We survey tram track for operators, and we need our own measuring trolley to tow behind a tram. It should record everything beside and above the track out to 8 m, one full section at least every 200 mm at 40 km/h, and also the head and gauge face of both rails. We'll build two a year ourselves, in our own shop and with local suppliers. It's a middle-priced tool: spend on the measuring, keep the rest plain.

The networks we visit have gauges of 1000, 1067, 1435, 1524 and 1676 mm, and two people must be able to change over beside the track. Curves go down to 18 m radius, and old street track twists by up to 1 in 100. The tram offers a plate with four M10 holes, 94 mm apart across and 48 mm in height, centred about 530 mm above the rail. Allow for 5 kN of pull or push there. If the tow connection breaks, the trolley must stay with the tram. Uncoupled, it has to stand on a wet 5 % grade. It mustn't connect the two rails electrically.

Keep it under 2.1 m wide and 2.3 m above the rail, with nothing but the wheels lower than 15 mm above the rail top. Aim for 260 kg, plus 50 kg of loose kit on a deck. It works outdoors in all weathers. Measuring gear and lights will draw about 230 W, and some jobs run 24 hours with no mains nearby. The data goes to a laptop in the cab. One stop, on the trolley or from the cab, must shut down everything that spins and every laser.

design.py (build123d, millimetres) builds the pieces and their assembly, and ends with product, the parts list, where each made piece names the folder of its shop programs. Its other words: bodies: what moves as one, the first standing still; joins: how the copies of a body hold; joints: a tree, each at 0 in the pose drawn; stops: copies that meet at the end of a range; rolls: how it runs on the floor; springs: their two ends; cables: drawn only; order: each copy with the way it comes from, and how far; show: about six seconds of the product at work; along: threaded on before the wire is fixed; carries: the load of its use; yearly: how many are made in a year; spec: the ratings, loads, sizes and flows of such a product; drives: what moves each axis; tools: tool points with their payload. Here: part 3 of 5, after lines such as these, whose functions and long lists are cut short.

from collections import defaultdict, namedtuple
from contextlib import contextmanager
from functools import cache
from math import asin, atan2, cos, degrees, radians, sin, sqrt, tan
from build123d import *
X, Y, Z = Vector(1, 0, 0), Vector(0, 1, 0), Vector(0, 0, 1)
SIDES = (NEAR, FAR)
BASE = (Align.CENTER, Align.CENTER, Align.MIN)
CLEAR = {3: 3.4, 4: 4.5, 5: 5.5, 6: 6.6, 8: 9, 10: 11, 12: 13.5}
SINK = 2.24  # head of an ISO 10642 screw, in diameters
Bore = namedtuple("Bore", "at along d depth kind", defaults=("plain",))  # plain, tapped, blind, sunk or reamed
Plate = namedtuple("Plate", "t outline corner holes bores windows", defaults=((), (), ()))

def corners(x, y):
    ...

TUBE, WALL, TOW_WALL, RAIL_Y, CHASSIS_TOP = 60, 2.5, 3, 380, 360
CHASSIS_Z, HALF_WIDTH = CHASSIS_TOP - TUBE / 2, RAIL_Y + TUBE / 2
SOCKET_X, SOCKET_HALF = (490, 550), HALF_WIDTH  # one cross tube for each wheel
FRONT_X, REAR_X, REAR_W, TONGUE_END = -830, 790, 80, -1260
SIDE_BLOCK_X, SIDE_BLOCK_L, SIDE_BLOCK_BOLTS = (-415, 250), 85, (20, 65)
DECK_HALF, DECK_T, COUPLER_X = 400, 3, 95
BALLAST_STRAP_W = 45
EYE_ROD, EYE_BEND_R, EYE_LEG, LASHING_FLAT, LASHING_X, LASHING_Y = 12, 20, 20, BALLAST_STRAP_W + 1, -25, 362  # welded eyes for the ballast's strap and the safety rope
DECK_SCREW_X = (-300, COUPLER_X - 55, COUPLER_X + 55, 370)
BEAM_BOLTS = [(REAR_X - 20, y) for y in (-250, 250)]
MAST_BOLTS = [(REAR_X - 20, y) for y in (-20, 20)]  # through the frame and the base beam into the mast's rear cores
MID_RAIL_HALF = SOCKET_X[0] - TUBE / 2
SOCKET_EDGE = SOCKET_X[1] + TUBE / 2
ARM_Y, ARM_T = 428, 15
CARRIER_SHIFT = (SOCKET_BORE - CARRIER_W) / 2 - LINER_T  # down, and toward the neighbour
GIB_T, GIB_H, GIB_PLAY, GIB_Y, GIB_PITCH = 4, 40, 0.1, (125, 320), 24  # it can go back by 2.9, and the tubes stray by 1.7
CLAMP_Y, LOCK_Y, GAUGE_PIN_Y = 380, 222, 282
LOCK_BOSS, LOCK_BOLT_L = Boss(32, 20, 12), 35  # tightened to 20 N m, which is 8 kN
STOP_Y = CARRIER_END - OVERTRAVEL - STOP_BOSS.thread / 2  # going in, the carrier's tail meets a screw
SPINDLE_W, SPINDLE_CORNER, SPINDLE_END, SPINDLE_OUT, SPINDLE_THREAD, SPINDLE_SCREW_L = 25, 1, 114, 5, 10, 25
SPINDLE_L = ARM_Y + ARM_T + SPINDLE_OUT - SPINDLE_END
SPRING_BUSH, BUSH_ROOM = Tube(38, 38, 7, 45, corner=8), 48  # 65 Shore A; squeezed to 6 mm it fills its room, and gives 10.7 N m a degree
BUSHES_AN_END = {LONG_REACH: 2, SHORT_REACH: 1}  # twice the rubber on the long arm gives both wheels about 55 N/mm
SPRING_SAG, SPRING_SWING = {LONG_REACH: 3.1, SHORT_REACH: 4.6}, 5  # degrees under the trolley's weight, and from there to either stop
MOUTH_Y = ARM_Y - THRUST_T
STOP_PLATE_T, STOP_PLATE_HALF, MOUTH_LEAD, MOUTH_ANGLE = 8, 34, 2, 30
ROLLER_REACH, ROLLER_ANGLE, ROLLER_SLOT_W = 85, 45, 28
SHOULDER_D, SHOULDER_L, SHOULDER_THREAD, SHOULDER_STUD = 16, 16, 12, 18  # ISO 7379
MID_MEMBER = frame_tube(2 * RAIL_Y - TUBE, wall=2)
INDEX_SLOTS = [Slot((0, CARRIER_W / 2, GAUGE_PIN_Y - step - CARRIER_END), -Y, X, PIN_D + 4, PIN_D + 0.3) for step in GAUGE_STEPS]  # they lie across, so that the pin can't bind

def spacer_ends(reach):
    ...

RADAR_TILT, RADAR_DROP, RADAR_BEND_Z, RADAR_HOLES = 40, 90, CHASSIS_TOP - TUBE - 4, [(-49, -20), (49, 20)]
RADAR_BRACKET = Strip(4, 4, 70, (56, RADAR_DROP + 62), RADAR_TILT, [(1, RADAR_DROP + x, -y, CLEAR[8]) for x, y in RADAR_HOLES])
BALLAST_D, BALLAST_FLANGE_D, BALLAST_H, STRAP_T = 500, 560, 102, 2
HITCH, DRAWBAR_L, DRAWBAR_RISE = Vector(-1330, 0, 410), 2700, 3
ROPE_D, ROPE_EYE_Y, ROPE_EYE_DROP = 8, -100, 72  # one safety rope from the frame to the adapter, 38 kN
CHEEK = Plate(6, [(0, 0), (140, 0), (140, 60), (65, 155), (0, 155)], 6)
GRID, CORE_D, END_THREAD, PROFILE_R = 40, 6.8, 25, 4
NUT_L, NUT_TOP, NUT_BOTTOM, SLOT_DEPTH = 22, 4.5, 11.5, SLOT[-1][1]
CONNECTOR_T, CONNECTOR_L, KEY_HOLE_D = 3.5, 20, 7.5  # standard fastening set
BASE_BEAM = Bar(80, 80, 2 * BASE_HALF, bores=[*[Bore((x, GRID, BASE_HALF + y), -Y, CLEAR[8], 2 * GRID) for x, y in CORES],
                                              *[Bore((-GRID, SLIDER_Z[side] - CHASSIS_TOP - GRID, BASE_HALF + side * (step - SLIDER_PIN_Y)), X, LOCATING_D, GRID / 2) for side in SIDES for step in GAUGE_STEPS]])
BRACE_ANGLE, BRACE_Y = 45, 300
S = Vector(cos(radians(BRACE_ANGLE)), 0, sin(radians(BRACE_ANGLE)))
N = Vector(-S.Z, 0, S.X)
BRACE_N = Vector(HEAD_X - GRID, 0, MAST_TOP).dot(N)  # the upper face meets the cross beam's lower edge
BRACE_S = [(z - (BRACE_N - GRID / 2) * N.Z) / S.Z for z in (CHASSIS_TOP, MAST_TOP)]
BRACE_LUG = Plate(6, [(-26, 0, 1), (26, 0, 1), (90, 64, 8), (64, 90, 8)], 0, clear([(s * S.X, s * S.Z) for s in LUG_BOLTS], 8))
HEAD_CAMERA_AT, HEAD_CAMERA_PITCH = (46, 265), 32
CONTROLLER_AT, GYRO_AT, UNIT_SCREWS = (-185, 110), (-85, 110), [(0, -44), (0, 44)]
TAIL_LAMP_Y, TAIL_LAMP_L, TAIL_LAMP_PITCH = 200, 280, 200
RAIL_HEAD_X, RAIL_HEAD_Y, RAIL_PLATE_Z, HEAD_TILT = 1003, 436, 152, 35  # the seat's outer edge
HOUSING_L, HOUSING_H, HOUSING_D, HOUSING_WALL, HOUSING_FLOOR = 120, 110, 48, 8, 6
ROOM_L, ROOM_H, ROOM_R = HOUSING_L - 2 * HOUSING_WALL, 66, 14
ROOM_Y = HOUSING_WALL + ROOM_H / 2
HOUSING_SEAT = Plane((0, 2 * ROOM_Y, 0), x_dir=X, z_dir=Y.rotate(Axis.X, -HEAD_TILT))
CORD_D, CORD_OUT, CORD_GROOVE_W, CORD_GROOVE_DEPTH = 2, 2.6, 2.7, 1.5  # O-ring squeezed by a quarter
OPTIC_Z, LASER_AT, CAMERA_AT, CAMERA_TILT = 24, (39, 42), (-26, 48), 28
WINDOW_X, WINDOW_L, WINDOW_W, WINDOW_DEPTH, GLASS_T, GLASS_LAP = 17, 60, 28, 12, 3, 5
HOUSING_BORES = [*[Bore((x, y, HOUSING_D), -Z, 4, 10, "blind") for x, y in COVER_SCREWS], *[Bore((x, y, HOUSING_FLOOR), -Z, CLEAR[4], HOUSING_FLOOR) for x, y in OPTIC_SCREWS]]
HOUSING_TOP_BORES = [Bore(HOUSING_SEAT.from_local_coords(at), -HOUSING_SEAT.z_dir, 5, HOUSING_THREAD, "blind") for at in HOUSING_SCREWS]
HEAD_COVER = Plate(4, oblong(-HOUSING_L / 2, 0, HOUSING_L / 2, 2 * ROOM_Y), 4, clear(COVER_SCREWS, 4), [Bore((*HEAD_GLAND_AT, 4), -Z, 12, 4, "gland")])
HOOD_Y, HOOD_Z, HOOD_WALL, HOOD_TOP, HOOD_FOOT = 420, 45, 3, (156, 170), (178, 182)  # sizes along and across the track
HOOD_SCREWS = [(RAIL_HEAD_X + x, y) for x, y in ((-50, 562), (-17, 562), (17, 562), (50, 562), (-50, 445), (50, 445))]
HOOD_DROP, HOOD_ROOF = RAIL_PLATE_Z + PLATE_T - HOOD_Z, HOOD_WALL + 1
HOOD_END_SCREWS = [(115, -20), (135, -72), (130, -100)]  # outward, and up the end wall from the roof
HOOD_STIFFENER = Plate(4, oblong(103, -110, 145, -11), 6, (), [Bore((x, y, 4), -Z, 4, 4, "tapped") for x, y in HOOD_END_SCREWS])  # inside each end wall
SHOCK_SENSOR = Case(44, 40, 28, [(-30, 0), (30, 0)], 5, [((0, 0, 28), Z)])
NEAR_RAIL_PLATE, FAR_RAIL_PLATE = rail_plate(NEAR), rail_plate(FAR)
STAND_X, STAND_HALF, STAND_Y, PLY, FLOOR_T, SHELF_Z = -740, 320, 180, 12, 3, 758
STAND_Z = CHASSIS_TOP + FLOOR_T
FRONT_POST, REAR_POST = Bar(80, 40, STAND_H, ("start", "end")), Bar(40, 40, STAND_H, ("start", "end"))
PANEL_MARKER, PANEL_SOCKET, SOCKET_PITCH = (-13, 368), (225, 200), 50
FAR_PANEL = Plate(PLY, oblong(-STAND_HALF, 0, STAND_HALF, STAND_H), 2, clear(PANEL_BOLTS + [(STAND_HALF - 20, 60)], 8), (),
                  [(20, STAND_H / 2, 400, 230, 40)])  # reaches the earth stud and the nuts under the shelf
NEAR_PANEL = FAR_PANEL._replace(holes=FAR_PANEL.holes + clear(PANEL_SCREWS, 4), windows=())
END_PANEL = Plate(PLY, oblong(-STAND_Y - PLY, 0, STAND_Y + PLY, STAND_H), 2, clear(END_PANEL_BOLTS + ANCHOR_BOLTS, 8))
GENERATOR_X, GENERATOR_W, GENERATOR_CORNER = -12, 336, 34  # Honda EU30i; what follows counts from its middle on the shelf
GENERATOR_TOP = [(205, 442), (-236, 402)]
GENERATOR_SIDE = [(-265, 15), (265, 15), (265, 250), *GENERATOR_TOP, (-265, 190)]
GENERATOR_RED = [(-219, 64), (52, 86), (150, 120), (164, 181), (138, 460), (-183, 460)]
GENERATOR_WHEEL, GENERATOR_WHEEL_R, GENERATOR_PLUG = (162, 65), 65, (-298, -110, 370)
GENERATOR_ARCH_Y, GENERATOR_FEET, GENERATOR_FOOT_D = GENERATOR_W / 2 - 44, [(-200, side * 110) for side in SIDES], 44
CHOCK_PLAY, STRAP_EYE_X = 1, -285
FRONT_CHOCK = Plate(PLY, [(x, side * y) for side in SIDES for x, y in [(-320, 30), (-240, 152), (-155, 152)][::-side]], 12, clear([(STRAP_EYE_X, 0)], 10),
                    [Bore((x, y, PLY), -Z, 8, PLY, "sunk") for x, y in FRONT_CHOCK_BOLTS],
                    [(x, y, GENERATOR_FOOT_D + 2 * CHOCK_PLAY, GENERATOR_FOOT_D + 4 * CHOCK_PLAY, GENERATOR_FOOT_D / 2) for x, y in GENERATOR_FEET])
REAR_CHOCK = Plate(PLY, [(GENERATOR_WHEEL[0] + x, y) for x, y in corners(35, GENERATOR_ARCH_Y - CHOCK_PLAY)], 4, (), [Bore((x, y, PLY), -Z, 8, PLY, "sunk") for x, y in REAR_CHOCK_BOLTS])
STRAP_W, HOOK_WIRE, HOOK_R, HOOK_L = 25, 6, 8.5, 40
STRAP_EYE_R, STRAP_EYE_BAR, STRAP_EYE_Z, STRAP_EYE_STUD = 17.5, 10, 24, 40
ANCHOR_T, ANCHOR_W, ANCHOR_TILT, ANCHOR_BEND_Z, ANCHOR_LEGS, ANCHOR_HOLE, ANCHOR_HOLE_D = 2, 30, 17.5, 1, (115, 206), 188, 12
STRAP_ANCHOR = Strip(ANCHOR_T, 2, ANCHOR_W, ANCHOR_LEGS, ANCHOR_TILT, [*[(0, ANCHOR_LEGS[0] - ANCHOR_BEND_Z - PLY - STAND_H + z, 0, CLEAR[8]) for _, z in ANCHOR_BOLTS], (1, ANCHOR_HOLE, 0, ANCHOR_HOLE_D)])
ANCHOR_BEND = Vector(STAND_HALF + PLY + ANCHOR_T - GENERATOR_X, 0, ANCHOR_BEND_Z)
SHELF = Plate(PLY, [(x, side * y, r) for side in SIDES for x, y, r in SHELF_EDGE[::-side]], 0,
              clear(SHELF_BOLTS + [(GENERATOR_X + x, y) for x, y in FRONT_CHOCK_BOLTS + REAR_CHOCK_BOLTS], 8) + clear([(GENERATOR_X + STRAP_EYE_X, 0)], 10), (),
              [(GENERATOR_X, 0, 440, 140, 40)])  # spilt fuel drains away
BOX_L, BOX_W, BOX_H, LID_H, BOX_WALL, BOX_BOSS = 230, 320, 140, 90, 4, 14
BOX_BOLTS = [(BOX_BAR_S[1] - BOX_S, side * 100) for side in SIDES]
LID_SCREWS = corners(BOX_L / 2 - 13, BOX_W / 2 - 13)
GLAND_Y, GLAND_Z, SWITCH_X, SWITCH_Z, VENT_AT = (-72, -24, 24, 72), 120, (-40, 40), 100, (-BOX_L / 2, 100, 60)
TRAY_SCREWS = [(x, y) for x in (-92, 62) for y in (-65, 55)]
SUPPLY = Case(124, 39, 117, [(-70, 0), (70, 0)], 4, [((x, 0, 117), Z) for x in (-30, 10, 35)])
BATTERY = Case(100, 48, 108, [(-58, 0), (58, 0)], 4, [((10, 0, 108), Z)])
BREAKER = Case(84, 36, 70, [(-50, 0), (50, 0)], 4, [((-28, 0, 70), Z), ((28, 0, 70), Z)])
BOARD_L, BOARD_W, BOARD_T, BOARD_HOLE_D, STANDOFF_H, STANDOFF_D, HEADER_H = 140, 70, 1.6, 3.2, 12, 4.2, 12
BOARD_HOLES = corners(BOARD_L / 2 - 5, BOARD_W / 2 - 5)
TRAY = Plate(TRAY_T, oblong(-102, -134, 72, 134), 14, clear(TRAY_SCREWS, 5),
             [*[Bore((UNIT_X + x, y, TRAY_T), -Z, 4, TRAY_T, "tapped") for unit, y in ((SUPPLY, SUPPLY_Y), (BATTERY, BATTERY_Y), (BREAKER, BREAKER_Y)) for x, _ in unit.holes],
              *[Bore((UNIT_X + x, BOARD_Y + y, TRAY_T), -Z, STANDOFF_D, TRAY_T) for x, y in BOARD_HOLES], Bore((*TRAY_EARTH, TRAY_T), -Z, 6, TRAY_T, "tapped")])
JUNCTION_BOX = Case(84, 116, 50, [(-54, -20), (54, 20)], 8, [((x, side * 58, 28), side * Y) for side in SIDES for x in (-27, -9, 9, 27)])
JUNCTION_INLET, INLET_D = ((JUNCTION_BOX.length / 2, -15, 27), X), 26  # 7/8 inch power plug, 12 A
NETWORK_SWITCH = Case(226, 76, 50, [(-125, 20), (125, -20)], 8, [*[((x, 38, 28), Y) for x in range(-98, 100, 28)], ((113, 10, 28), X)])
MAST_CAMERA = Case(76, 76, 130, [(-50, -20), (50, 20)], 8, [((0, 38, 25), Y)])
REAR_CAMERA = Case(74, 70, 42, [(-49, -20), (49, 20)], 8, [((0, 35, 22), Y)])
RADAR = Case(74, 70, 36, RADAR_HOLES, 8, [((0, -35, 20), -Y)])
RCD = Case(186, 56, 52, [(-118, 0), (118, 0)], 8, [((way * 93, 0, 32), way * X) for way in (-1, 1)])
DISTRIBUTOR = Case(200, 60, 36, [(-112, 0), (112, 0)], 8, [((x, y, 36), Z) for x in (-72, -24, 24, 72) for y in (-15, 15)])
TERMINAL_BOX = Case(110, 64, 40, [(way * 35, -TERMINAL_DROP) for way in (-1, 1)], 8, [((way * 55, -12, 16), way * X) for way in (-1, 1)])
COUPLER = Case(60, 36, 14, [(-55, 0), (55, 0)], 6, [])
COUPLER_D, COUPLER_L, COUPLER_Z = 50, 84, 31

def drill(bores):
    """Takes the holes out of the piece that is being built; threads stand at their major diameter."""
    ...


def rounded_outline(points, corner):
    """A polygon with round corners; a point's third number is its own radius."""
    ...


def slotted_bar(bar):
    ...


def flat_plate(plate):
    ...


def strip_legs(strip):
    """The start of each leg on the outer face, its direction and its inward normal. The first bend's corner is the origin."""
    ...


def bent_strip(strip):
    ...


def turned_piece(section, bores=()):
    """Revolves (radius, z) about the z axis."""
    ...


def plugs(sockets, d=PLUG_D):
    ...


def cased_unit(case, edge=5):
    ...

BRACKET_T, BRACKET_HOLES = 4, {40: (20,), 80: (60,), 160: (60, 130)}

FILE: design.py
def make_mast_camera():
    with BuildPart() as piece:
        add(cased_unit(MAST_CAMERA, 8))
        with Locations((0, 0, MAST_CAMERA.height)):  # lens shade
            Cylinder(29, 30, align=BASE)
            with Locations((0, 0, 12)):
                Cone(20, 26, 18, align=BASE, mode=Mode.SUBTRACT)
        with Locations((-MAST_CAMERA.length / 2, 8, 6)):  # clamp of its foot
            Box(30, 30, 44, align=(Align.MAX, Align.CENTER, Align.MIN))
        with BuildSketch(Plane.XY.offset(MAST_CAMERA.height - 45)):  # seam of the front cap
            Rectangle(MAST_CAMERA.length + 2, MAST_CAMERA.width + 2)
            RectangleRounded(MAST_CAMERA.length - 2, MAST_CAMERA.width - 2, 8, mode=Mode.SUBTRACT)
        extrude(amount=1.5, mode=Mode.SUBTRACT)
    return piece.part


def make_rear_camera():
    with BuildPart() as piece:
        add(cased_unit(REAR_CAMERA))
        with Locations((0, 0, REAR_CAMERA.height)):  # lens shade
            Cone(12, 17, 28, align=BASE)
            with Locations((0, 0, 20)):
                Cone(11, 14, 8, align=BASE, mode=Mode.SUBTRACT)
    return piece.part


def make_radar():
    with BuildPart() as piece:
        add(cased_unit(RADAR))
        with Locations((0, 0, RADAR.height)):  # radome
            Cone(28, 24, 8, align=BASE)
    return piece.part


def make_junction_box():
    with BuildPart() as piece:
        add(cased_unit(JUNCTION_BOX, 3))
        plugs([JUNCTION_INLET], INLET_D)
    return piece.part


def make_network_switch():
    with BuildPart() as piece:
        add(cased_unit(NETWORK_SWITCH, 3))
        with Locations((12 - NETWORK_SWITCH.length / 2, 0, 4)):  # end cap
            Box(24, NETWORK_SWITCH.width + 4, NETWORK_SWITCH.height - 1, align=BASE)
    return piece.part


def make_residual_current_switch():
    return cased_unit(RCD, 18)


def make_distributor():
    return cased_unit(DISTRIBUTOR)


def make_terminal_box():
    return cased_unit(TERMINAL_BOX, 3)


def make_shock_sensor():
    return cased_unit(SHOCK_SENSOR, 2)


def make_cable_connector():
    """One half of an in-line pair, moulded onto its lead."""
    return turned_piece([(3, 2), (19, 2), (23, 6), (23, 34), (11, 40), (7, 56), (3, 56)])


def make_data_coupler():
    with BuildPart() as piece:
        add(cased_unit(COUPLER, 2))
        with Locations(Plane((0, 0, COUPLER_Z), z_dir=X)):
            Cylinder(COUPLER_D / 2, 34)
            Cylinder(COUPLER_D / 2 - 9, COUPLER_L)
    return piece.part


UNIT_BORES = [Bore((x, y, 0), Z, 6, 14) for x, y in UNIT_SCREWS]


def back_mounted_unit(length, width, height, sockets):
    with BuildPart() as unit:
        Box(length, width, height, align=BASE)
        fillet(unit.edges().filter_by(Axis.Z), 6)
        drill(UNIT_BORES)
        plugs(sockets)
    return unit.part


CONTROLLER_SIZE, GYRO_SIZE = (110, 170, 70), (76, 150, 64)
CONTROLLER_PLUGS = [((x, CONTROLLER_SIZE[1] / 2, z), Y) for z in (20, 50) for x in range(-40, 41, 20)]
GYRO_PLUG = ((0, GYRO_SIZE[1] / 2, GYRO_SIZE[2] / 2), Y)


def make_controller():
    return back_mounted_unit(*CONTROLLER_SIZE, CONTROLLER_PLUGS)


def make_gyroscope():
    return back_mounted_unit(*GYRO_SIZE, [GYRO_PLUG])


ANTENNA_BORES = [Bore((0, 0, 0), Z, 10, 22)]
ANTENNA_PLUG = ((0, -30, 18), -Y)


def make_antenna():
    with BuildPart() as piece:
        add(turned_piece([(0, 0), (32, 0), (32, 28), (70, 42), (87, 44), (87, 58), (84, 58), (84, 64), (87, 64), (82, 100, 12), (0, 107)], ANTENNA_BORES))
        plugs([ANTENNA_PLUG])
    return piece.part


HEAD_CAMERA_BORES = [Bore((way * HEAD_CAMERA_PITCH / 2, 0, 0), Z, 6, 14) for way in (-1, 1)]
HEAD_CAMERA_BODY = Vector(-74, 70, 50)
HEAD_CAMERA_PLUG, TAIL_LAMP_PLUG = (HEAD_CAMERA_BODY + 40 * Z, Z), ((0, -60, 15), -Y)


def make_head_camera():
    """In its weather jacket, on a swan-neck foot."""
    with BuildPart() as piece:
        with Locations(HEAD_CAMERA_BODY):
            Box(104, 110, 80, rotation=(0, 0, -20))
        fillet(piece.edges(), 26)
        extrude(rounded_outline([(31, -15), (-44, -15), (-89, 45), (-49, 65), (-19, 15), (31, 15)], 8), 20, dir=Z)
        drill(HEAD_CAMERA_BORES)
        plugs([HEAD_CAMERA_PLUG])
    return piece.part


def make_tail_lamp():
    """A light bar under its mounting tab: x across the track, y upward."""
    with BuildPart() as piece:
        with Locations((0, -38, 0)):
            Box(TAIL_LAMP_L, 44, 30, align=BASE)
        fillet(piece.faces().sort_by(Axis.Z)[-1].edges(), 6)
        Box(TAIL_LAMP_PITCH + 30, 34, 4, align=BASE)
        drill([Bore((way * TAIL_LAMP_PITCH / 2, 0, 0), Z, CLEAR[8], 4) for way in (-1, 1)])
        plugs([TAIL_LAMP_PLUG])
    return piece.part


# ---------------------------------------------------------------- rail heads

def round_the_room(out=0):
    """The outline of the optics' room, or a line that far outside it."""
    with BuildSketch() as outline:
        with Locations((0, ROOM_Y)):
            RectangleRounded(ROOM_L + 2 * out, ROOM_H + 2 * out, ROOM_R + out)
    return outline.sketch


def make_rail_head_housing():
    with BuildPart() as piece:
        with BuildSketch():
            with Locations((0, HOUSING_H / 2)):
                RectangleRounded(HOUSING_L, HOUSING_H, HEAD_COVER.corner)
        extrude(amount=HOUSING_D)
        split(bisect_by=HOUSING_SEAT, keep=Keep.BOTTOM)
        with BuildSketch(Plane.XY.offset(HOUSING_FLOOR)):
            add(round_the_room())
        extrude(amount=HOUSING_D, mode=Mode.SUBTRACT)
        with BuildSketch(Plane.XY.offset(HOUSING_D)):
            add(round_the_room(CORD_OUT + CORD_GROOVE_W / 2))
            add(round_the_room(CORD_OUT - CORD_GROOVE_W / 2), mode=Mode.SUBTRACT)
        extrude(amount=-CORD_GROOVE_DEPTH, mode=Mode.SUBTRACT)
        for lap, depth in ((0, WINDOW_DEPTH), (GLASS_LAP + 1, GLASS_T)):
            with BuildSketch(Plane((WINDOW_X, 0, OPTIC_Z), x_dir=X, z_dir=Y)):
                RectangleRounded(WINDOW_L + 2 * lap, WINDOW_W + 2 * lap, 5)
            extrude(amount=depth, mode=Mode.SUBTRACT)
        drill(HOUSING_BORES + HOUSING_TOP_BORES)
    return piece.part


def make_near_head_housing():
    with BuildPart() as piece:
        add(make_rail_head_housing())
        mirror(about=Plane.YZ, mode=Mode.REPLACE)
    return piece.part


def make_filter_glass():
    with BuildPart() as piece:
        with BuildSketch():
            RectangleRounded(WINDOW_L + 2 * GLASS_LAP, WINDOW_W + 2 * GLASS_LAP, 4)
        extrude(amount=GLASS_T)
    return piece.part


LASER_BORES, PROFILE_CAMERA_BORES = ([Bore((0, way * y, 0), Z, 4, 7) for way in (-1, 1)] for y in (10, 8))
OPTIC_H = 2 * (OPTIC_Z - HOUSING_FLOOR)


def make_line_laser():
    with BuildPart() as piece:
        Box(18, 42, OPTIC_H, align=BASE)
        with Locations(Plane((0, -21, OPTIC_H / 2), z_dir=-Y)):
            Cylinder(6, 8, align=BASE)
        drill(LASER_BORES)
    return piece.part


def make_profile_camera():
    with BuildPart() as piece:
        Box(29, 29, OPTIC_H, align=BASE)
        with Locations(Plane((0, -14.5, OPTIC_H / 2), z_dir=-Y)):
            Cylinder(11, 16, align=BASE)
        drill(PROFILE_CAMERA_BORES)
    return piece.part


def make_cover_seal():
    """An O-ring as it lies in its groove."""
    way = round_the_room(CORD_OUT).wire()
    with BuildPart() as piece:
        with BuildSketch(Plane(way @ 0, z_dir=way % 0)):
            Circle(CORD_D / 2)
        sweep(path=way)
    return piece.part


def make_rail_head_cover():
    return flat_plate(HEAD_COVER)


def make_near_rail_plate():
    return flat_plate(NEAR_RAIL_PLATE)


def make_far_rail_plate():
    return flat_plate(FAR_RAIL_PLATE)


def hood_end(way):
    """The outer face of one of the hood's end walls: x runs outward and y up the wall from the roof."""
    lean = degrees(atan2((HOOD_FOOT[0] - HOOD_TOP[0]) / 2, HOOD_DROP + HOOD_ROOF))
    return Location(Plane((way * HOOD_TOP[0] / 2, 0, HOOD_ROOF), x_dir=Y, z_dir=X.rotate(Axis.Y, -way * lean)))


def make_hood_stiffener():
    return flat_plate(HOOD_STIFFENER)


def make_rail_head_hood():
    """Open below and toward the track's centre. z = 0 is the underside of its roof, y runs outward from its open side."""
    spread = (HOOD_FOOT[0] - HOOD_TOP[0]) * HOOD_ROOF / (HOOD_DROP + HOOD_ROOF)  # keeps the end walls parallel
    with BuildPart() as piece:
        for wall, roof, wider, edge, mode in ((0, HOOD_ROOF, 0, 10, Mode.ADD), (HOOD_WALL, 0, spread, 6, Mode.SUBTRACT)):
            with BuildPart(mode=mode) as body:
                for z, along, across in ((-HOOD_DROP, *HOOD_FOOT), (roof, HOOD_TOP[0] + wider, HOOD_TOP[1])):
                    with BuildSketch(Plane.XY.offset(z)):
                        RectangleRounded(along - 2 * wall, 2 * (across - wall), 22 - wall)
                loft()
                fillet(body.faces().sort_by(Axis.Z)[-1].edges(), edge)
        split(bisect_by=Plane((0, 0, 0), z_dir=Y))
        drill([Bore((x - RAIL_HEAD_X, y - HOOD_Y, 0), Z, CLEAR[5], HOOD_ROOF) for x, y in HOOD_SCREWS])
        with Locations(*[hood_end(way) * Pos(x, y) for way in (-1, 1) for x, y in HOOD_END_SCREWS]):
            Cylinder(CLEAR[4] / 2, 4 * HOOD_WALL, mode=Mode.SUBTRACT)
    return piece.part


# ---------------------------------------------------------------- generator, stand and deck load

def make_front_post():
    return slotted_bar(FRONT_POST)


def make_rear_post():
    return slotted_bar(REAR_POST)


def make_near_panel():
    return flat_plate(NEAR_PANEL)


def make_far_panel():
    return flat_plate(FAR_PANEL)


def make_end_panel():
    return flat_plate(END_PANEL)


def make_shelf():
    return flat_plate(SHELF)

def make_front_chock():
    return flat_plate(FRONT_CHOCK)


def make_rear_chock():
    return flat_plate(REAR_CHOCK)


def make_strap_anchor():
    return bent_strip(STRAP_ANCHOR)


def make_eye_bolt():
    """Its collar lies on z = 0, and its eye looks along x."""
    with BuildPart() as piece:
        add(turned_piece([(0, -STRAP_EYE_STUD), (5, -STRAP_EYE_STUD), (5, 0), (12.5, 0), (12.5, 4), (8, 8), (0, 8)]))
        with Locations((0, 0, STRAP_EYE_Z)):
            Torus(STRAP_EYE_R, STRAP_EYE_BAR / 2, rotation=(0, 90, 90))
    return piece.part


def generator_body(width):
    with BuildPart() as body:
        extrude(Plane.XZ * rounded_outline(GENERATOR_SIDE, GENERATOR_CORNER), width / 2, both=True)
        fillet(body.faces().filter_by(Axis.Y).edges(), 26)
    return body.part


def generator_red_zone():
    with BuildSketch(Plane.XZ) as zone:
        add(rounded_outline(GENERATOR_RED, 10))
        with Locations(GENERATOR_WHEEL):
            Circle(GENERATOR_WHEEL_R + 36, mode=Mode.SUBTRACT)
    return zone.sketch


def generator_plate_zone():
    return Plane.XZ.offset(-40) * rounded_outline([(250, 270), (290, 270), (290, 410), (206, 410)], 0)


def make_generator_frame():
    with BuildPart() as piece:
        add(generator_body(GENERATOR_W))
        extrude(generator_red_zone(), GENERATOR_W, both=True, mode=Mode.SUBTRACT)
        extrude(generator_plate_zone(), 147, dir=-Y, mode=Mode.SUBTRACT)
        for side in SIDES:
            with Locations(Plane((GENERATOR_WHEEL[0], side * GENERATOR_ARCH_Y, GENERATOR_WHEEL[1]), z_dir=side * Y)):  # wheel arch and tyre
                Cylinder(GENERATOR_WHEEL_R + 9, 60, align=BASE, mode=Mode.SUBTRACT)
                Cylinder(GENERATOR_WHEEL_R, 42, align=BASE)
            with Locations(*[(265, side * 80, z) for z in range(70, 220, 22)]):  # air outlet
                Box(16, 100, 11, mode=Mode.SUBTRACT)
            with BuildSketch(Plane.XZ.offset(side * GENERATOR_PLUG[1])):  # folded handle
                add(rounded_outline([(-250, 40), (-318, 40), (-326, GENERATOR_PLUG[2]), (-225, GENERATOR_PLUG[2])], 8))
                add(rounded_outline([(-268, 85), (-292, 85), (-298, 300), (-268, 300)], 8), mode=Mode.SUBTRACT)
            extrude(amount=24, both=True)
        with Locations(*GENERATOR_FEET):  # rubber feet
            Cylinder(GENERATOR_FOOT_D / 2, 20, align=BASE)
        with BuildSketch(Plane((231, -125, 360), x_dir=Y, z_dir=X.rotate(Axis.Y, -ANCHOR_TILT))):  # finger recess in the upper shell
            RectangleRounded(22, 84, 8)
        extrude(amount=8, both=True, mode=Mode.SUBTRACT)
        with Locations((265, 0, 232)):  # seam between the silencer's cover and the upper shell
            Box(5, GENERATOR_W - 50, 3, mode=Mode.SUBTRACT)
        with Locations((-312, 0, 290)):
            Cylinder(12, 2 * -GENERATOR_PLUG[1], rotation=(90, 0, 0))
        drill([Bore(GENERATOR_PLUG, -Z, 36, 30)])
    return piece.part


def make_generator_cover():
    with BuildPart() as piece:
        add(generator_body(GENERATOR_W + 6))
        extrude(generator_red_zone(), GENERATOR_W, both=True, mode=Mode.INTERSECT)
        for side in SIDES:
            with Locations(Plane((-15, side * (GENERATOR_W / 2 + 3), 130), z_dir=-side * Y)):  # cover screw
                Cylinder(9, 5, align=BASE, mode=Mode.SUBTRACT)
                with Locations((0, 0, 2)):
                    Cylinder(6, 3, align=BASE)
    return piece.part


def make_generator_plate():
    with BuildPart() as piece:
        add(generator_body(GENERATOR_W))
        extrude(generator_plate_zone(), 147, dir=-Y, mode=Mode.INTERSECT)
    return piece.part


def make_generator_hub():
    return turned_piece([(0, 0), (52, 0), (48, 5), (14, 5), (12, 8), (0, 8)])


def make_mains_plug():
    return turned_piece([(0, -30), (18, -30), (18, 0), (27, 0), (27, 30), (24, 34), (24, 70), (14, 95), (14, 105), (0, 105)])


def strap_hook():
    """A wire hook round the origin; the webbing's sewn loop lies above it on the z axis."""
    lean, tip = degrees(asin(HOOK_R / HOOK_L)), Vector(-HOOK_R, 0, HOOK_R)
    with BuildPart() as hook:
        with BuildLine(Plane.XZ):
            Line((-HOOK_R, HOOK_R), (-HOOK_R, 0))
            bow = CenterArc((0, 0), HOOK_R, 180, 180 + lean)
            Line(bow @ 1, (0, HOOK_L))
        with BuildSketch(Plane(tip)):
            Circle(HOOK_WIRE / 2)
        sweep()
        with Locations((0, 0, HOOK_L)):
            Cylinder(HOOK_WIRE / 2 + STRAP_T, STRAP_W, rotation=(90, 0, 0))
        with Locations(Plane(tip - Z, z_dir=HOOK_L * Z - tip)):  # keeper
            Cylinder(1.2, (HOOK_L * Z - tip).length, align=BASE)
    return hook.part


def make_generator_strap():
    """Hooked into the band and the eye bolt, and drawn tight over the set."""
    up_band, bite = Z.rotate(Axis.Y, -ANCHOR_TILT), HOOK_R - HOOK_WIRE / 2 - 0.1
    hooks = [ANCHOR_BEND + up_band * (ANCHOR_HOLE + ANCHOR_HOLE_D / 2 + bite) + up_band.cross(Y) * ANCHOR_T / 2,
             Vector(STRAP_EYE_X, 0, PLY + STRAP_EYE_Z + STRAP_EYE_R - STRAP_EYE_BAR / 2 + bite)]
    pulls = [(Vector(x, 0, z) - hook).normalized() for hook, (x, z) in zip(hooks, GENERATOR_TOP)]
    rear, front = (hook + pull * HOOK_L for hook, pull in zip(hooks, pulls))
    with BuildPart() as piece:
        with BuildSketch(Plane.XZ):
            with BuildLine():
                FilletPolyline((rear.X, rear.Z), *GENERATOR_TOP, (front.X, front.Z), radius=GENERATOR_CORNER)
                offset(amount=STRAP_T, side=Side.RIGHT)
            make_face()
        extrude(amount=STRAP_W / 2, both=True)
        for hook, pull in zip(hooks, pulls):
            add(Plane(hook, x_dir=Y.cross(pull), z_dir=pull) * strap_hook())
        with Locations(Plane(front + pulls[1] * 240, x_dir=Y, z_dir=pulls[1].cross(Y)).offset(STRAP_T / 2)):  # ratchet
            Box(36, 70, 14, align=BASE)
    return piece.part


def make_ballast_strap():
    """Threaded through both of the frame's eyes and drawn tight over the wheels; its two plies are drawn as one"""
    bar, edge = Vector(LASHING_Y, EYE_LEG + EYE_BEND_R - DECK_T), Vector(BALLAST_D / 2 + 3, 2 * BALLAST_H)
    pull, middle = (edge - bar).normalized(), (edge + bar) / 2
    hull = rounded_outline([(-bar.X, bar.Y), (bar.X, bar.Y), (edge.X, edge.Y, 8), (-edge.X, edge.Y, 8)], 0)
    with BuildPart() as piece:
        with BuildSketch(Plane.XZ):
            add(hull)
            offset(amount=STRAP_T)
            add(hull, mode=Mode.SUBTRACT)
            with Locations((0, bar.Y)):
                Rectangle(4 * bar.X, 4 * STRAP_T, align=(Align.CENTER, Align.MAX), mode=Mode.SUBTRACT)
            with Locations(*[(side * bar.X, bar.Y) for side in SIDES]):
                Circle(EYE_ROD / 2 + STRAP_T + 1)
                Circle(EYE_ROD / 2, mode=Mode.SUBTRACT)
        extrude(amount=BALLAST_STRAP_W / 2, both=True)
        with Locations(Plane((middle.X + 1, 0, middle.Y), x_dir=Y, z_dir=(pull.Y, 0, -pull.X))):  # ratchet
            Box(56, 90, 16, align=BASE)
    return piece.part


def make_ballast_wheel():
    tread, flange = BALLAST_D / 2, BALLAST_FLANGE_D / 2
    with BuildPart() as piece:
        add(turned_piece([(tread - 8, 0), (flange, 0, 6), (flange, 18, 6), (tread + 3, 24, 8), (tread, BALLAST_H, 3), (25, BALLAST_H), (25, 20), (42, 20), (42, BALLAST_H - 10), (tread - 8, BALLAST_H - 10)]))
        with BuildSketch(Plane.XY.offset(BALLAST_H)):
            with PolarLocations(155, 6):
                Trapezoid(130, 120, 70, rotation=90)
        extrude(amount=-12, mode=Mode.SUBTRACT)
    return piece.part


SLING_T = 56


def make_round_sling():
    """A lifting sling, folded into a hank."""
    with BuildPart() as piece:
        with BuildSketch():
            SlotOverall(220, 104)
            SlotOverall(132, 16, mode=Mode.SUBTRACT)
        extrude(amount=SLING_T)
        fillet(piece.edges().filter_by(Axis.Z, reverse=True), 18)
    return piece.part


OUTLET_BORES = [Bore((way * SOCKET_PITCH / 2, 0, 0), Z, 4, 10) for way in (-1, 1)]
OUTLET_WAY = Vector(-0.6, -0.8, 0)


def make_outlet_body():
    with BuildPart() as piece:
        Cylinder(46, 62, align=BASE)
        fillet(piece.faces().sort_by(Axis.Z)[-1].edges(), 10)
        with Locations((0, 55, 0)):
            Box(44, 50, 44, align=BASE)
        drill(OUTLET_BORES)
    return piece.part


def make_outlet_plug():
    """The red knob of the outlet's switch, and the plug under it."""
    with BuildPart() as piece:
        with Locations(Plane((0, 0, 33), z_dir=OUTLET_WAY)):
            Cone(31, 27, 105, align=BASE)
            Cylinder(17, 135, align=BASE)
        Cylinder(46, 62, align=BASE, mode=Mode.SUBTRACT)
        with Locations((0, 0, 62)):
            Cylinder(27, 12, align=BASE)
            with Locations(OUTLET_WAY * 35):
                Box(50, 20, 5, rotation=(0, 0, 53), align=BASE)
        with Locations(OUTLET_WAY * 55 + 55 * Z):
            Cylinder(7, 10, align=BASE)
    return piece.part


# ---------------------------------------------------------------- electronics box

BOX_THREADS = [*[Bore((x, y, BOX_H), -Z, 6, 20) for x, y in LID_SCREWS], *[Bore((x, y, BOX_BOSS), -Z, 5, 11) for x, y in TRAY_SCREWS],
               *[Bore((-BOX_L / 2, y, GLAND_Z), X, 16, BOX_WALL, "gland") for y in GLAND_Y], Bore(VENT_AT, X, 12, BOX_WALL, "gland")]


def box_half(height):
    """A tub with a post in each corner, open at the top."""
    with BuildPart() as tub:
        with BuildSketch():
            RectangleRounded(BOX_L, BOX_W, 8)
        extrude(amount=height)
        fillet(tub.faces().sort_by(Axis.Z)[0].edges(), 3)
        with BuildSketch(Plane.XY.offset(BOX_WALL)):
            Rectangle(BOX_L - 2 * BOX_WALL, BOX_W - 2 * BOX_WALL)
            with Locations(*LID_SCREWS):
                RectangleRounded(22, 22, 5, mode=Mode.SUBTRACT)
        extrude(amount=height, mode=Mode.SUBTRACT)
    return tub.part


def make_box_base():
    with BuildPart() as piece:
        add(box_half(BOX_H))
        with Locations(*[(x, y, BOX_WALL) for x, y in TRAY_SCREWS]):
            Cylinder(7, BOX_BOSS - BOX_WALL, align=BASE)
        drill(BOX_THREADS + [Bore((x, y, 0), Z, CLEAR[8], BOX_WALL) for x, y in BOX_BOLTS] + [Bore((x, BOX_W / 2, SWITCH_Z), -Y, 22.3, BOX_WALL) for x in SWITCH_X])
    return piece.part


LID_SEAT = 10


def make_box_lid():
    with BuildPart() as piece:
        add(box_half(LID_H))
        chamfer(piece.faces().sort_by(Axis.Z)[-1].outer_wire().edges(), 1.5)  # seam
        drill([Bore((x, y, 0), Z, d, depth) for x, y in LID_SCREWS for d, depth in ((14, LID_H - LID_SEAT), (CLEAR[6], LID_H))])
    return piece.part


def make_tray():
    return flat_plate(TRAY)


def make_power_supply():
    return cased_unit(SUPPLY, 2)


def make_buffer_battery():
    return cased_unit(BATTERY, 3)


def make_circuit_breaker():
    with BuildPart() as piece:
        add(cased_unit(BREAKER, 2))
        with Locations((0, 0, BREAKER.height)):
            Box(12, 28, 12, align=BASE)
    return piece.part


def make_trigger_board():
    return flat_plate(Plate(BOARD_T, corners(BOARD_L / 2, BOARD_W / 2), 0, [(x, y, BOARD_HOLE_D) for x, y in BOARD_HOLES]))


def make_standoff():
    return turned_piece([(1.5, 0), (STANDOFF_D / 2, 0), (STANDOFF_D / 2, STANDOFF_H), (1.5, STANDOFF_H)])


SWITCH_DEPTH = 45


def make_stop_button():
    return turned_piece([(0, -SWITCH_DEPTH), (11, -SWITCH_DEPTH), (11, 0), (15, 0), (15, 10), (9, 10), (9, 18), (20, 18), (20, 30, 8), (0, 30)])


def make_key_switch():
    with BuildPart() as piece:
        add(turned_piece([(0, -SWITCH_DEPTH), (11, -SWITCH_DEPTH), (11, 0), (15, 0), (14, 14), (0, 14)]))
        with Locations((0, 0, 14)):
            Box(20, 3, 24, align=BASE)
    return piece.part


def make_switch_nut():
    with BuildPart() as piece:
        with BuildSketch():
            RegularPolygon(14, 8, major_radius=False)
            Circle(11, mode=Mode.SUBTRACT)
        extrude(amount=6)
    return piece.part


def make_vent_plug():
    """Its membrane lets the battery's gas out and no water in."""
    with BuildPart() as piece:
        with BuildSketch():
            RegularPolygon(8.5, 6, major_radius=False)
        extrude(amount=7)
        Cylinder(6, 6, align=(Align.CENTER, Align.CENTER, Align.MAX))
    return piece.part


GLAND_SIZES = {12: (15, 22, 7), 16: (19, 25, 10)}  # across flats, height, largest cable


def make_gland(d):
    flats, height, cable = GLAND_SIZES[d]
    with BuildPart() as piece:
        add(turned_piece([(cable / 2, -8), (d / 2, -8), (d / 2, 5.5), (flats / 2 + 0.8, 5.5), (flats / 2 + 0.8, height - 5), (d / 2 - 0.5, height), (cable / 2, height)]))
        with BuildSketch():
            RegularPolygon(flats / 2, 6, major_radius=False)
            Circle(cable / 2, mode=Mode.SUBTRACT)
        extrude(amount=3.5)
    return piece.part


# ---------------------------------------------------------------- screws, nuts and washers

CAP_HEAD = {3: (5.5, 2.5), 4: (7, 3), 5: (8.5, 4), 6: (10, 5), 8: (13, 6), 10: (16, 8)}  # ISO 4762: head, key
BUTTON_HEAD = {4: (7.6, 2.2, 2.5), 5: (9.5, 2.75, 3), 6: (10.5, 3.3, 4), 8: (14, 4.4, 5)}  # ISO 7380: head, height, key
SUNK_KEY = {5: 3, 6: 4, 8: 5, 10: 6}  # ISO 10642
LOCK_NUT = {6: (10, 5.2, 7), 8: (13, 6.8, 9.2), 10: (16, 8.4, 11.4), 20: (30, 18, 24)}  # ISO 10511: flats, hexagon, height
WASHER = {8: (8.4, 24, 2), 10: (11, 34, 3), 20: (21, 37, 3)}  # ISO 7093 on plywood, ISO 7094, ISO 7089: bore, outside, thickness
SEALING_WASHER = {4: (4.1, 9, 1), 8: (8.1, 22, 2)}
JAM_NUT = {8: (13, 4), 12: (18, 6)}  # ISO 4035: flats, height


def socket_screw(d, length, head, key, depth):
    with BuildPart() as piece:
        add(turned_piece([(0, -length), (d / 2 - 0.5, -length), (d / 2, 0.5 - length), *head]))
        with BuildSketch(Plane.XY.offset(head[-1][1])):
            RegularPolygon(key / 2, 6, major_radius=False)
        extrude(amount=-depth, mode=Mode.SUBTRACT)
    return piece.part


def make_cap_screw(d, length):
    head, key = CAP_HEAD[d]
    return socket_screw(d, length, [(d / 2, 0), (head / 2, 0), (head / 2, 0.9 * d), (head / 2 - 0.1 * d, d), (0, d)], key, 0.55 * d)


def make_button_screw(d, length):
    head, height, key = BUTTON_HEAD[d]
    return socket_screw(d, length, [(d / 2, 0), (head / 2, 0), (head / 2, 0.2 * height), (0.38 * head, 0.65 * height), (0.62 * key, height), (0, height)], key, 0.6 * height)


def make_sunk_screw(d, length):
    return socket_screw(d, length, [(d / 2, (1 - SINK) * d / 2), (SINK * d / 2, 0), (0, 0)], SUNK_KEY[d], 0.4 * d)


def make_lock_bolt():
    """ISO 4017 M12."""
    with BuildPart() as piece:
        with BuildSketch():
            RegularPolygon(9, 6, major_radius=False)
        extrude(amount=7.5)
        Cylinder(6, LOCK_BOLT_L, align=(Align.CENTER, Align.CENTER, Align.MAX))
    return piece.part


def make_jam_nut(d):
    flats, height = JAM_NUT[d]
    with BuildPart() as piece:
        with BuildSketch():
            RegularPolygon(flats / 2, 6, major_radius=False)
            Circle(d / 2, mode=Mode.SUBTRACT)
        extrude(amount=height)
    return piece.part


def make_shoulder_screw():
    """Its shoulder stands on z = 0."""
    r, top = SHOULDER_D / 2, SHOULDER_L + 11
    return socket_screw(SHOULDER_THREAD, SHOULDER_STUD, [(SHOULDER_THREAD / 2, 0), (r, 0), (r, SHOULDER_L), (12, SHOULDER_L), (12, top - 1), (11, top), (0, top)], 8, 6)


def make_set_screw(d, length):
    return socket_screw(d, length, [(d / 2, 0), (0, 0)], d / 2, 0.4 * d)


def make_lock_nut(d):
    flats, hexagon, height = LOCK_NUT[d]
    with BuildPart() as piece:
        with BuildSketch():
            RegularPolygon(flats / 2, 6, major_radius=False)
        extrude(amount=hexagon)
        with Locations((0, 0, hexagon)):
            Cone(0.47 * flats, 0.4 * flats, height - hexagon, align=BASE)
        drill([Bore((0, 0, 0), Z, d, height)])
    return piece.part


def flat_ring(bore, outside, t):
    return flat_plate(Plate(t, outside, 0, [(0, 0, bore)]))


def make_washer(d):
    return flat_ring(*WASHER[d])


def make_sealing_washer(d):
    return flat_ring(*SEALING_WASHER[d])


LOCK_WASHER_T, LUG_T, LUG_END = 0.7, 1, (22, 0, 3)


def make_lock_washer():
    with BuildPart() as piece:
        with BuildSketch():
            Circle(5.5)
            Circle(3.2, mode=Mode.SUBTRACT)
            with PolarLocations(5.5, 12):
                Rectangle(2.4, 0.6, mode=Mode.SUBTRACT)
        extrude(amount=LOCK_WASHER_T)
    return piece.part


def make_earth_lug():
    with BuildPart() as piece:
        with BuildSketch():
            Circle(6)
            Rectangle(14, 5, align=(Align.MIN, Align.CENTER))
            Circle(3.2, mode=Mode.SUBTRACT)
        extrude(amount=LUG_T)
        with Locations(Plane(LUG_END, z_dir=-X)):
            Cylinder(2.9, 12, align=BASE)
    return piece.part


# ---------------------------------------------------------------- where each copy goes, in the order of assembly

places, bodies, nut_steps = defaultdict(list), defaultdict(list, chassis=[]), {}
order, joins, joints, stops, springs, drives, wheels = [], [], [], [], [], [], []
benches, riding = [order], [None]


def frame(origin, x=None, z=Z):
    return Location(Plane(origin, x_dir=x, z_dir=z))


def point(place, *at):
    return (place * Pos(*at)).position


def heading(place, way):
    return point(place, way) - place.position


def on_brace(s, y, n):
    return S * s + Y * y + N * n


def copy_of(piece, place, body=None):
    places[piece].append(place)
    name = f"{piece}-{len(places[piece])}"
    if body := body or riding[-1]:
        bodies[body].append(name)
    return name


def step(names, way, travel, then=None):
    """The way that they come from, and how far; then is a further move on the way out."""
    way = Vector(way).normalized()
    benches[-1].append({"put": names, **({"from": way, "travel": travel} if then is None else {"path": [way * travel, then]})})
    return names


def fit(piece, place, way=Z, travel=120, body=None, then=None):
    return step([copy_of(piece, place, body)], way, travel, then)[0]


def tie_on(piece, place, to, body=None):
    name = copy_of(piece, place, body)
    order.append({"put": [name], "in_place": "tied"})
    joins.extend([name, other, "tie"] for other in to)
    return name


def join(how, name, *others):
    joins.extend([name, other, how] for other in others)
    return name


@contextmanager
def aside(group, way, travel=150, then=None):
    """What is fitted within is built on the bench and goes on as one."""
    benches.append([])
    yield
    steps = benches.pop()
    benches[-1].append({"group": group, "steps": steps})
    step([f"@{group}"], way, travel, then)


@contextmanager
def moving_with(body):
    riding.append(body)
    yield
    riding.pop()


def lay(piece, bar, place, way=Z, travel=150):
    """A profile goes on with its slot nuts and connectors, which slide in from its end."""
    if len(benches) == 1:
        with aside(f"{piece.lower()} {len(places[piece]) + 1} with its nuts", way, travel):
            return lay(piece, bar, place, way, travel)
    name = fit(piece, place, way, travel)
    nut_steps[name] = step([], heading(place, Z), bar.length + 60), heading(place, Z)
    return name


def screws(kind, d, length, seats, way, body=None, deep=0):
    return step([copy_of(f"{kind} screw M{d}x{length}", frame(seat, z=way), body) for seat in seats], way, length + 10 + deep)


def beneath(piece, seats, way, travel=30):
    return step([copy_of(piece, frame(seat, z=way)) for seat in seats], way, travel)


def nuts_on_wood(d, seats, way):
    beneath(f"Washer M{d}", seats, way)
    beneath(f"Lock nut M{d}", [seat + way * WASHER[d][2] for seat in seats], way)


def in_slots(profile, piece, spots, way):
    names, along = nut_steps[profile]
    names += [copy_of(piece, frame(spot, along, way)) for spot in spots]
    return names[-len(spots):]


def slot_screws(profile, spots, way, grip, deep=0, washer=None):
    """M8 screws through what is grip thick, into nuts in the slots at those spots. They end 11 to 12 into the slot."""
    in_slots(profile, "Slot nut", spots, way)
    if washer:
        beneath(washer, [Vector(spot) + way * grip for spot in spots], way)
        grip += WASHER[8][2]
    length = next(length for length in (14, 16, 18, 20, 25, 30, 80, 130) if length >= round(grip) + 11)
    return screws("Button" if grip < GRID else "Cap", 8, length, [Vector(spot) + way * grip for spot in spots], way, deep=deep)


def connectors(profile, spots, way, under=None):
    """Head and plate lie in the profile's slot, where a key reaches them through it. They screw into a core, or into a nut in the profile under it."""
    in_slots(profile, "Connector plate", [Vector(spot) + way * NUT_TOP for spot in spots], way)
    in_slots(profile, "Connector screw", [Vector(spot) + way * (NUT_TOP + CONNECTOR_T) for spot in spots], way)
    return in_slots(under, "Slot nut", spots, way) if under else None


def bracket(size, corner, a, b, under_a=None, under_b=None, way=None):
    """An angle bracket whose legs run along a and b, on those profiles."""
    fit(f"Angle bracket {size}", frame(corner, a, b), *((a + b, 40) if way is None else (way, 160)))
    for leg, out, profile in ((a, b, under_a), (b, a, under_b)):
        if profile:
            slot_screws(profile, [Vector(corner) + leg * reach for reach in BRACKET_HOLES[size]], out, BRACKET_T)


def mount(piece, case, place, profile):
    name = fit(piece, place, heading(place, Z), 60)
    slot_screws(profile, [point(place, x, y, 0) for x, y in case.holes], heading(place, Z), 4)
    return place


def earth_point(place, length):
    """A ring lug on a lock washer that bites through the coat, under a screw of its own."""
    up, lug = heading(place, Z), place * Pos(0, 0, LOCK_WASHER_T)
    fit("Lock washer", place, up, 20)
    fit("Earth lug", lug, up, 20)
    screws("Cap", 6, length, [point(lug, 0, 0, LUG_T)], up)
    return lug


def upright(x, y, z, t):
    """The place of a plate that stands in the track's direction against the side face at y."""
    return frame((x, y + t * (y > 0), z), X, -Y)


# The welded chassis: MAG fillet welds, painted afterwards
CORNERS = {f"{'rear' if end > 0 else 'front'} {'right' if side > 0 else 'left'}": (end, side) for end in (1, -1) for side in SIDES}
SLIDES = {corner: frame((end * SOCKET_X[end * side > 0], 0, CHASSIS_Z), -side * X, side * Y) for corner, (end, side) in CORNERS.items()}
DRAWBAR = frame(HITCH, (-X).rotate(Axis.Y, DRAWBAR_RISE), Z.rotate(Axis.Y, DRAWBAR_RISE))
ADAPTER = DRAWBAR * Pos(DRAWBAR_L, 0, 0)
STAND = Pos(STAND_X, 0, STAND_Z)


def along_track(x, y, z=CHASSIS_Z):
    return frame((x, y, z), Y, X)


def across_track(x, y, z=CHASSIS_Z):
    return frame((x, y, z), -X, Y)


def hitch_eye(place, body, swung):
    eye = fit("Hitch eye", place, heading(place, -X), 150, body)
    return eye, lambda: join("press", step([copy_of("Ball outer ring", place, body), copy_of("Ball inner ring", place, swung)], heading(place, Z), 40)[0], eye)


mid_member = fit("Mid member", across_track(0, -MID_MEMBER.length / 2))
mid_rails = [join("weld", fit("Far mid rail" if side > 0 else "Near mid rail", along_track(-MID_RAIL_HALF, side * RAIL_Y)), mid_member) for side in SIDES]
sockets = {}
for corner in ("rear left", "front right", "rear right", "front left"):
    inner = [name for other, name in sockets.items() if CORNERS[other][0] == CORNERS[corner][0]]
    sockets[corner] = join("weld", fit("Gauge socket", SLIDES[corner] * Pos(0, 0, -SOCKET_HALF)), *(inner or mid_rails))
front_rails = [join("weld", fit("Front rail", along_track(FRONT_X + TUBE / 2, side * RAIL_Y)), sockets["front left"]) for side in SIDES]
rear_rails = [join("weld", fit("Rear rail", along_track(SOCKET_EDGE, side * RAIL_Y)), sockets["rear right"]) for side in SIDES]
front_member = join("weld", fit("Front member", across_track(FRONT_X, -HALF_WIDTH)), *front_rails)
rear_member = join("weld", fit("Rear member", across_track(REAR_X, -HALF_WIDTH)), *rear_rails)
tongue = join("weld", fit("Tongue", along_track(TONGUE_END, 0)), front_member)
cheeks = [join("weld", fit("Hitch cheek", upright(TONGUE_END, side * TUBE / 2, CHASSIS_TOP - TUBE, CHEEK.t), side * Y), tongue) for side in SIDES]
chassis_eye, press_chassis_ball = hitch_eye(DRAWBAR * Rot(0, 0, 180), None, "drawbar")
join("weld", chassis_eye, *cheeks)
join("weld", fit("Stand floor", STAND * Pos(0, 0, -FLOOR_T)), tongue, front_member, sockets["front left"])
for corner, slide in SLIDES.items():
    for piece, y in (("Plunger boss", GAUGE_PIN_Y), ("Clamp boss", CLAMP_Y), ("Lock boss", LOCK_Y)):
        join("weld", fit(piece, Pos(point(slide, CARRIER_SHIFT, TUBE / 2, y))), sockets[corner])
    for piece, y in (("Stop boss", STOP_Y), *[("Gib boss", y) for y in GIB_Y]):
        join("weld", fit(piece, slide * frame((-TUBE / 2, -CARRIER_SHIFT, y), Z, -X), heading(slide, -X), 30), sockets[corner])
BRACE_FOOT = on_brace(BRACE_S[0], 0, BRACE_N - GRID / 2)
for side in SIDES:
    join("weld", fit("Brace lug", upright(BRACE_FOOT.X, side * (BRACE_Y + GRID / 2), CHASSIS_TOP, BRACE_LUG.t)), front_member)
SIDE_BLOCK_SPOTS = {(side, x): [Vector(x + dx, side * HALF_WIDTH, CHASSIS_Z) for dx in SIDE_BLOCK_BOLTS] for side in SIDES for x in SIDE_BLOCK_X}
for tube, spot, way in (*[(mid_rails[side > 0], spot, -side * Y) for (side, _), spots in SIDE_BLOCK_SPOTS.items() for spot in spots],
                        *[(rear_member, (x, y, CHASSIS_TOP), -Z) for x, y in BEAM_BOLTS + MAST_BOLTS]):
    join("weld", fit("Frame bush", frame(spot, z=way), way, 80), tube)  # ground flush where the profile lies
lashing_eyes = [join("weld", fit("Lashing eye", Pos(LASHING_X, side * LASHING_Y, CHASSIS_TOP)), rail) for side, rail in zip(SIDES, mid_rails)]
FRAME_EYE = frame((FRONT_X - TUBE / 2, ROPE_EYE_Y, CHASSIS_Z), Z, -X)
join("weld", fit("Frame eye", FRAME_EYE, -Z), front_member)
join("weld", fit("Ballast post", Pos(0, 0, CHASSIS_TOP)), mid_member)
RADAR_BRACKET_AT = frame((TUBE / 2 + RADAR_BRACKET.t, 0, RADAR_BEND_Z), -Z, -X)
join("weld", fit("Radar bracket", RADAR_BRACKET_AT, X, 60), mid_member)
press_chassis_ball()
for piece, tube, at, out in (*[(piece, tube, (x, side * HALF_WIDTH, CHASSIS_Z), side * Y) for side in SIDES for piece, tube, x in (("Frame plug", front_member, FRONT_X), ("Rear plug", rear_member, REAR_X))],
                             *[("Frame plug", sockets[corner], point(slide, 0, 0, -SOCKET_HALF), heading(slide, -Z)) for corner, slide in SLIDES.items()],
                             ("Frame plug", tongue, (TONGUE_END, 0, CHASSIS_Z), -X)):
    join("press", fit(piece, frame(at, Z.cross(out), out), out, 25), tube)
for side, rail in zip(SIDES, mid_rails):
    for nut in beneath("Rivet nut", [(x, side * RAIL_Y, CHASSIS_TOP) for x in DECK_SCREW_X], Z):
        join("crimp", nut, rail)

_, radar_slope, radar_back = strip_legs(RADAR_BRACKET)[1]
RADAR_AT = RADAR_BRACKET_AT * frame(radar_slope * RADAR_DROP, radar_slope, -radar_back)
BEAM = heading(RADAR_AT, Z)
fit("Radar", RADAR_AT, BEAM, 60)
screws("Button", 8, 20, [point(RADAR_AT, x, y, 4) for x, y in RADAR_HOLES], BEAM)
beneath("Lock nut M8", [point(RADAR_AT, x, y, -RADAR_BRACKET.t) for x, y in RADAR_HOLES], -BEAM, 15)
deck = fit("Deck", Pos(0, 0, CHASSIS_TOP), Z, 220)


# Gauge slides and wheels
def sprung_arm(corner, length, reach, pivot, arm_at, tube):
    """The bushes are stacked on the spindle and shut in by its end washer; soaped, they go into the carrier with it."""
    (_, side), carrier, arm, out, count = CORNERS[corner], f"{corner} carrier", f"{corner} arm", heading(pivot, Z), BUSHES_AN_END[reach]
    twisted, to_roller = pivot * Rot(0, 0, side * SPRING_SAG[reach]), pivot * Rot(0, 0, side * (90 - ROLLER_ANGLE) - 90)
    stop_plate = join("weld", fit("Stop plate", to_roller * Pos(0, 0, MOUTH_Y - STOP_PLATE_T), out, 30, carrier), tube)
    spacer_start, spacer_end = spacer_ends(reach)

    def bush(y):
        return join("press", fit("Spring bush", pivot * Pos(0, 0, y), -out, SPINDLE_L, carrier), tube)
    with aside(f"{corner} arm in its bushes", out, SPINDLE_L + 30):
        plate = fit(f"{length} arm", arm_at, out, body=arm)
        spindle = join("weld", fit("Spindle", twisted * Pos(0, 0, SPINDLE_END), -out, 30, arm), plate)
        fit("Thrust washer", pivot * Pos(0, 0, MOUTH_Y), -out, SPINDLE_L, arm)
        bushes = [bush(spacer_end + k * SPRING_BUSH.length) for k in reversed(range(count))]
        fit(f"{length} arm spacer", twisted * Pos(0, 0, spacer_start), -out, SPINDLE_L, arm)
        bushes += [bush(spacer_start - (k + 1) * SPRING_BUSH.length) for k in range(count)]
        fit("Washer M10", frame(point(pivot, 0, 0, SPINDLE_END), z=-out), -out, 20, arm)
        screws("Cap", SPINDLE_THREAD, SPINDLE_SCREW_L, [point(pivot, 0, 0, SPINDLE_END - WASHER[10][2])], -out, arm)
    roller_at = frame(point(to_roller, ROLLER_REACH, 0, ARM_Y), z=-out)
    roller = fit("Stop roller", roller_at, -out, 30, arm)
    fit("Shoulder screw", roller_at, -out, 45, arm)
    return spindle, bushes[0], [roller, stop_plate]
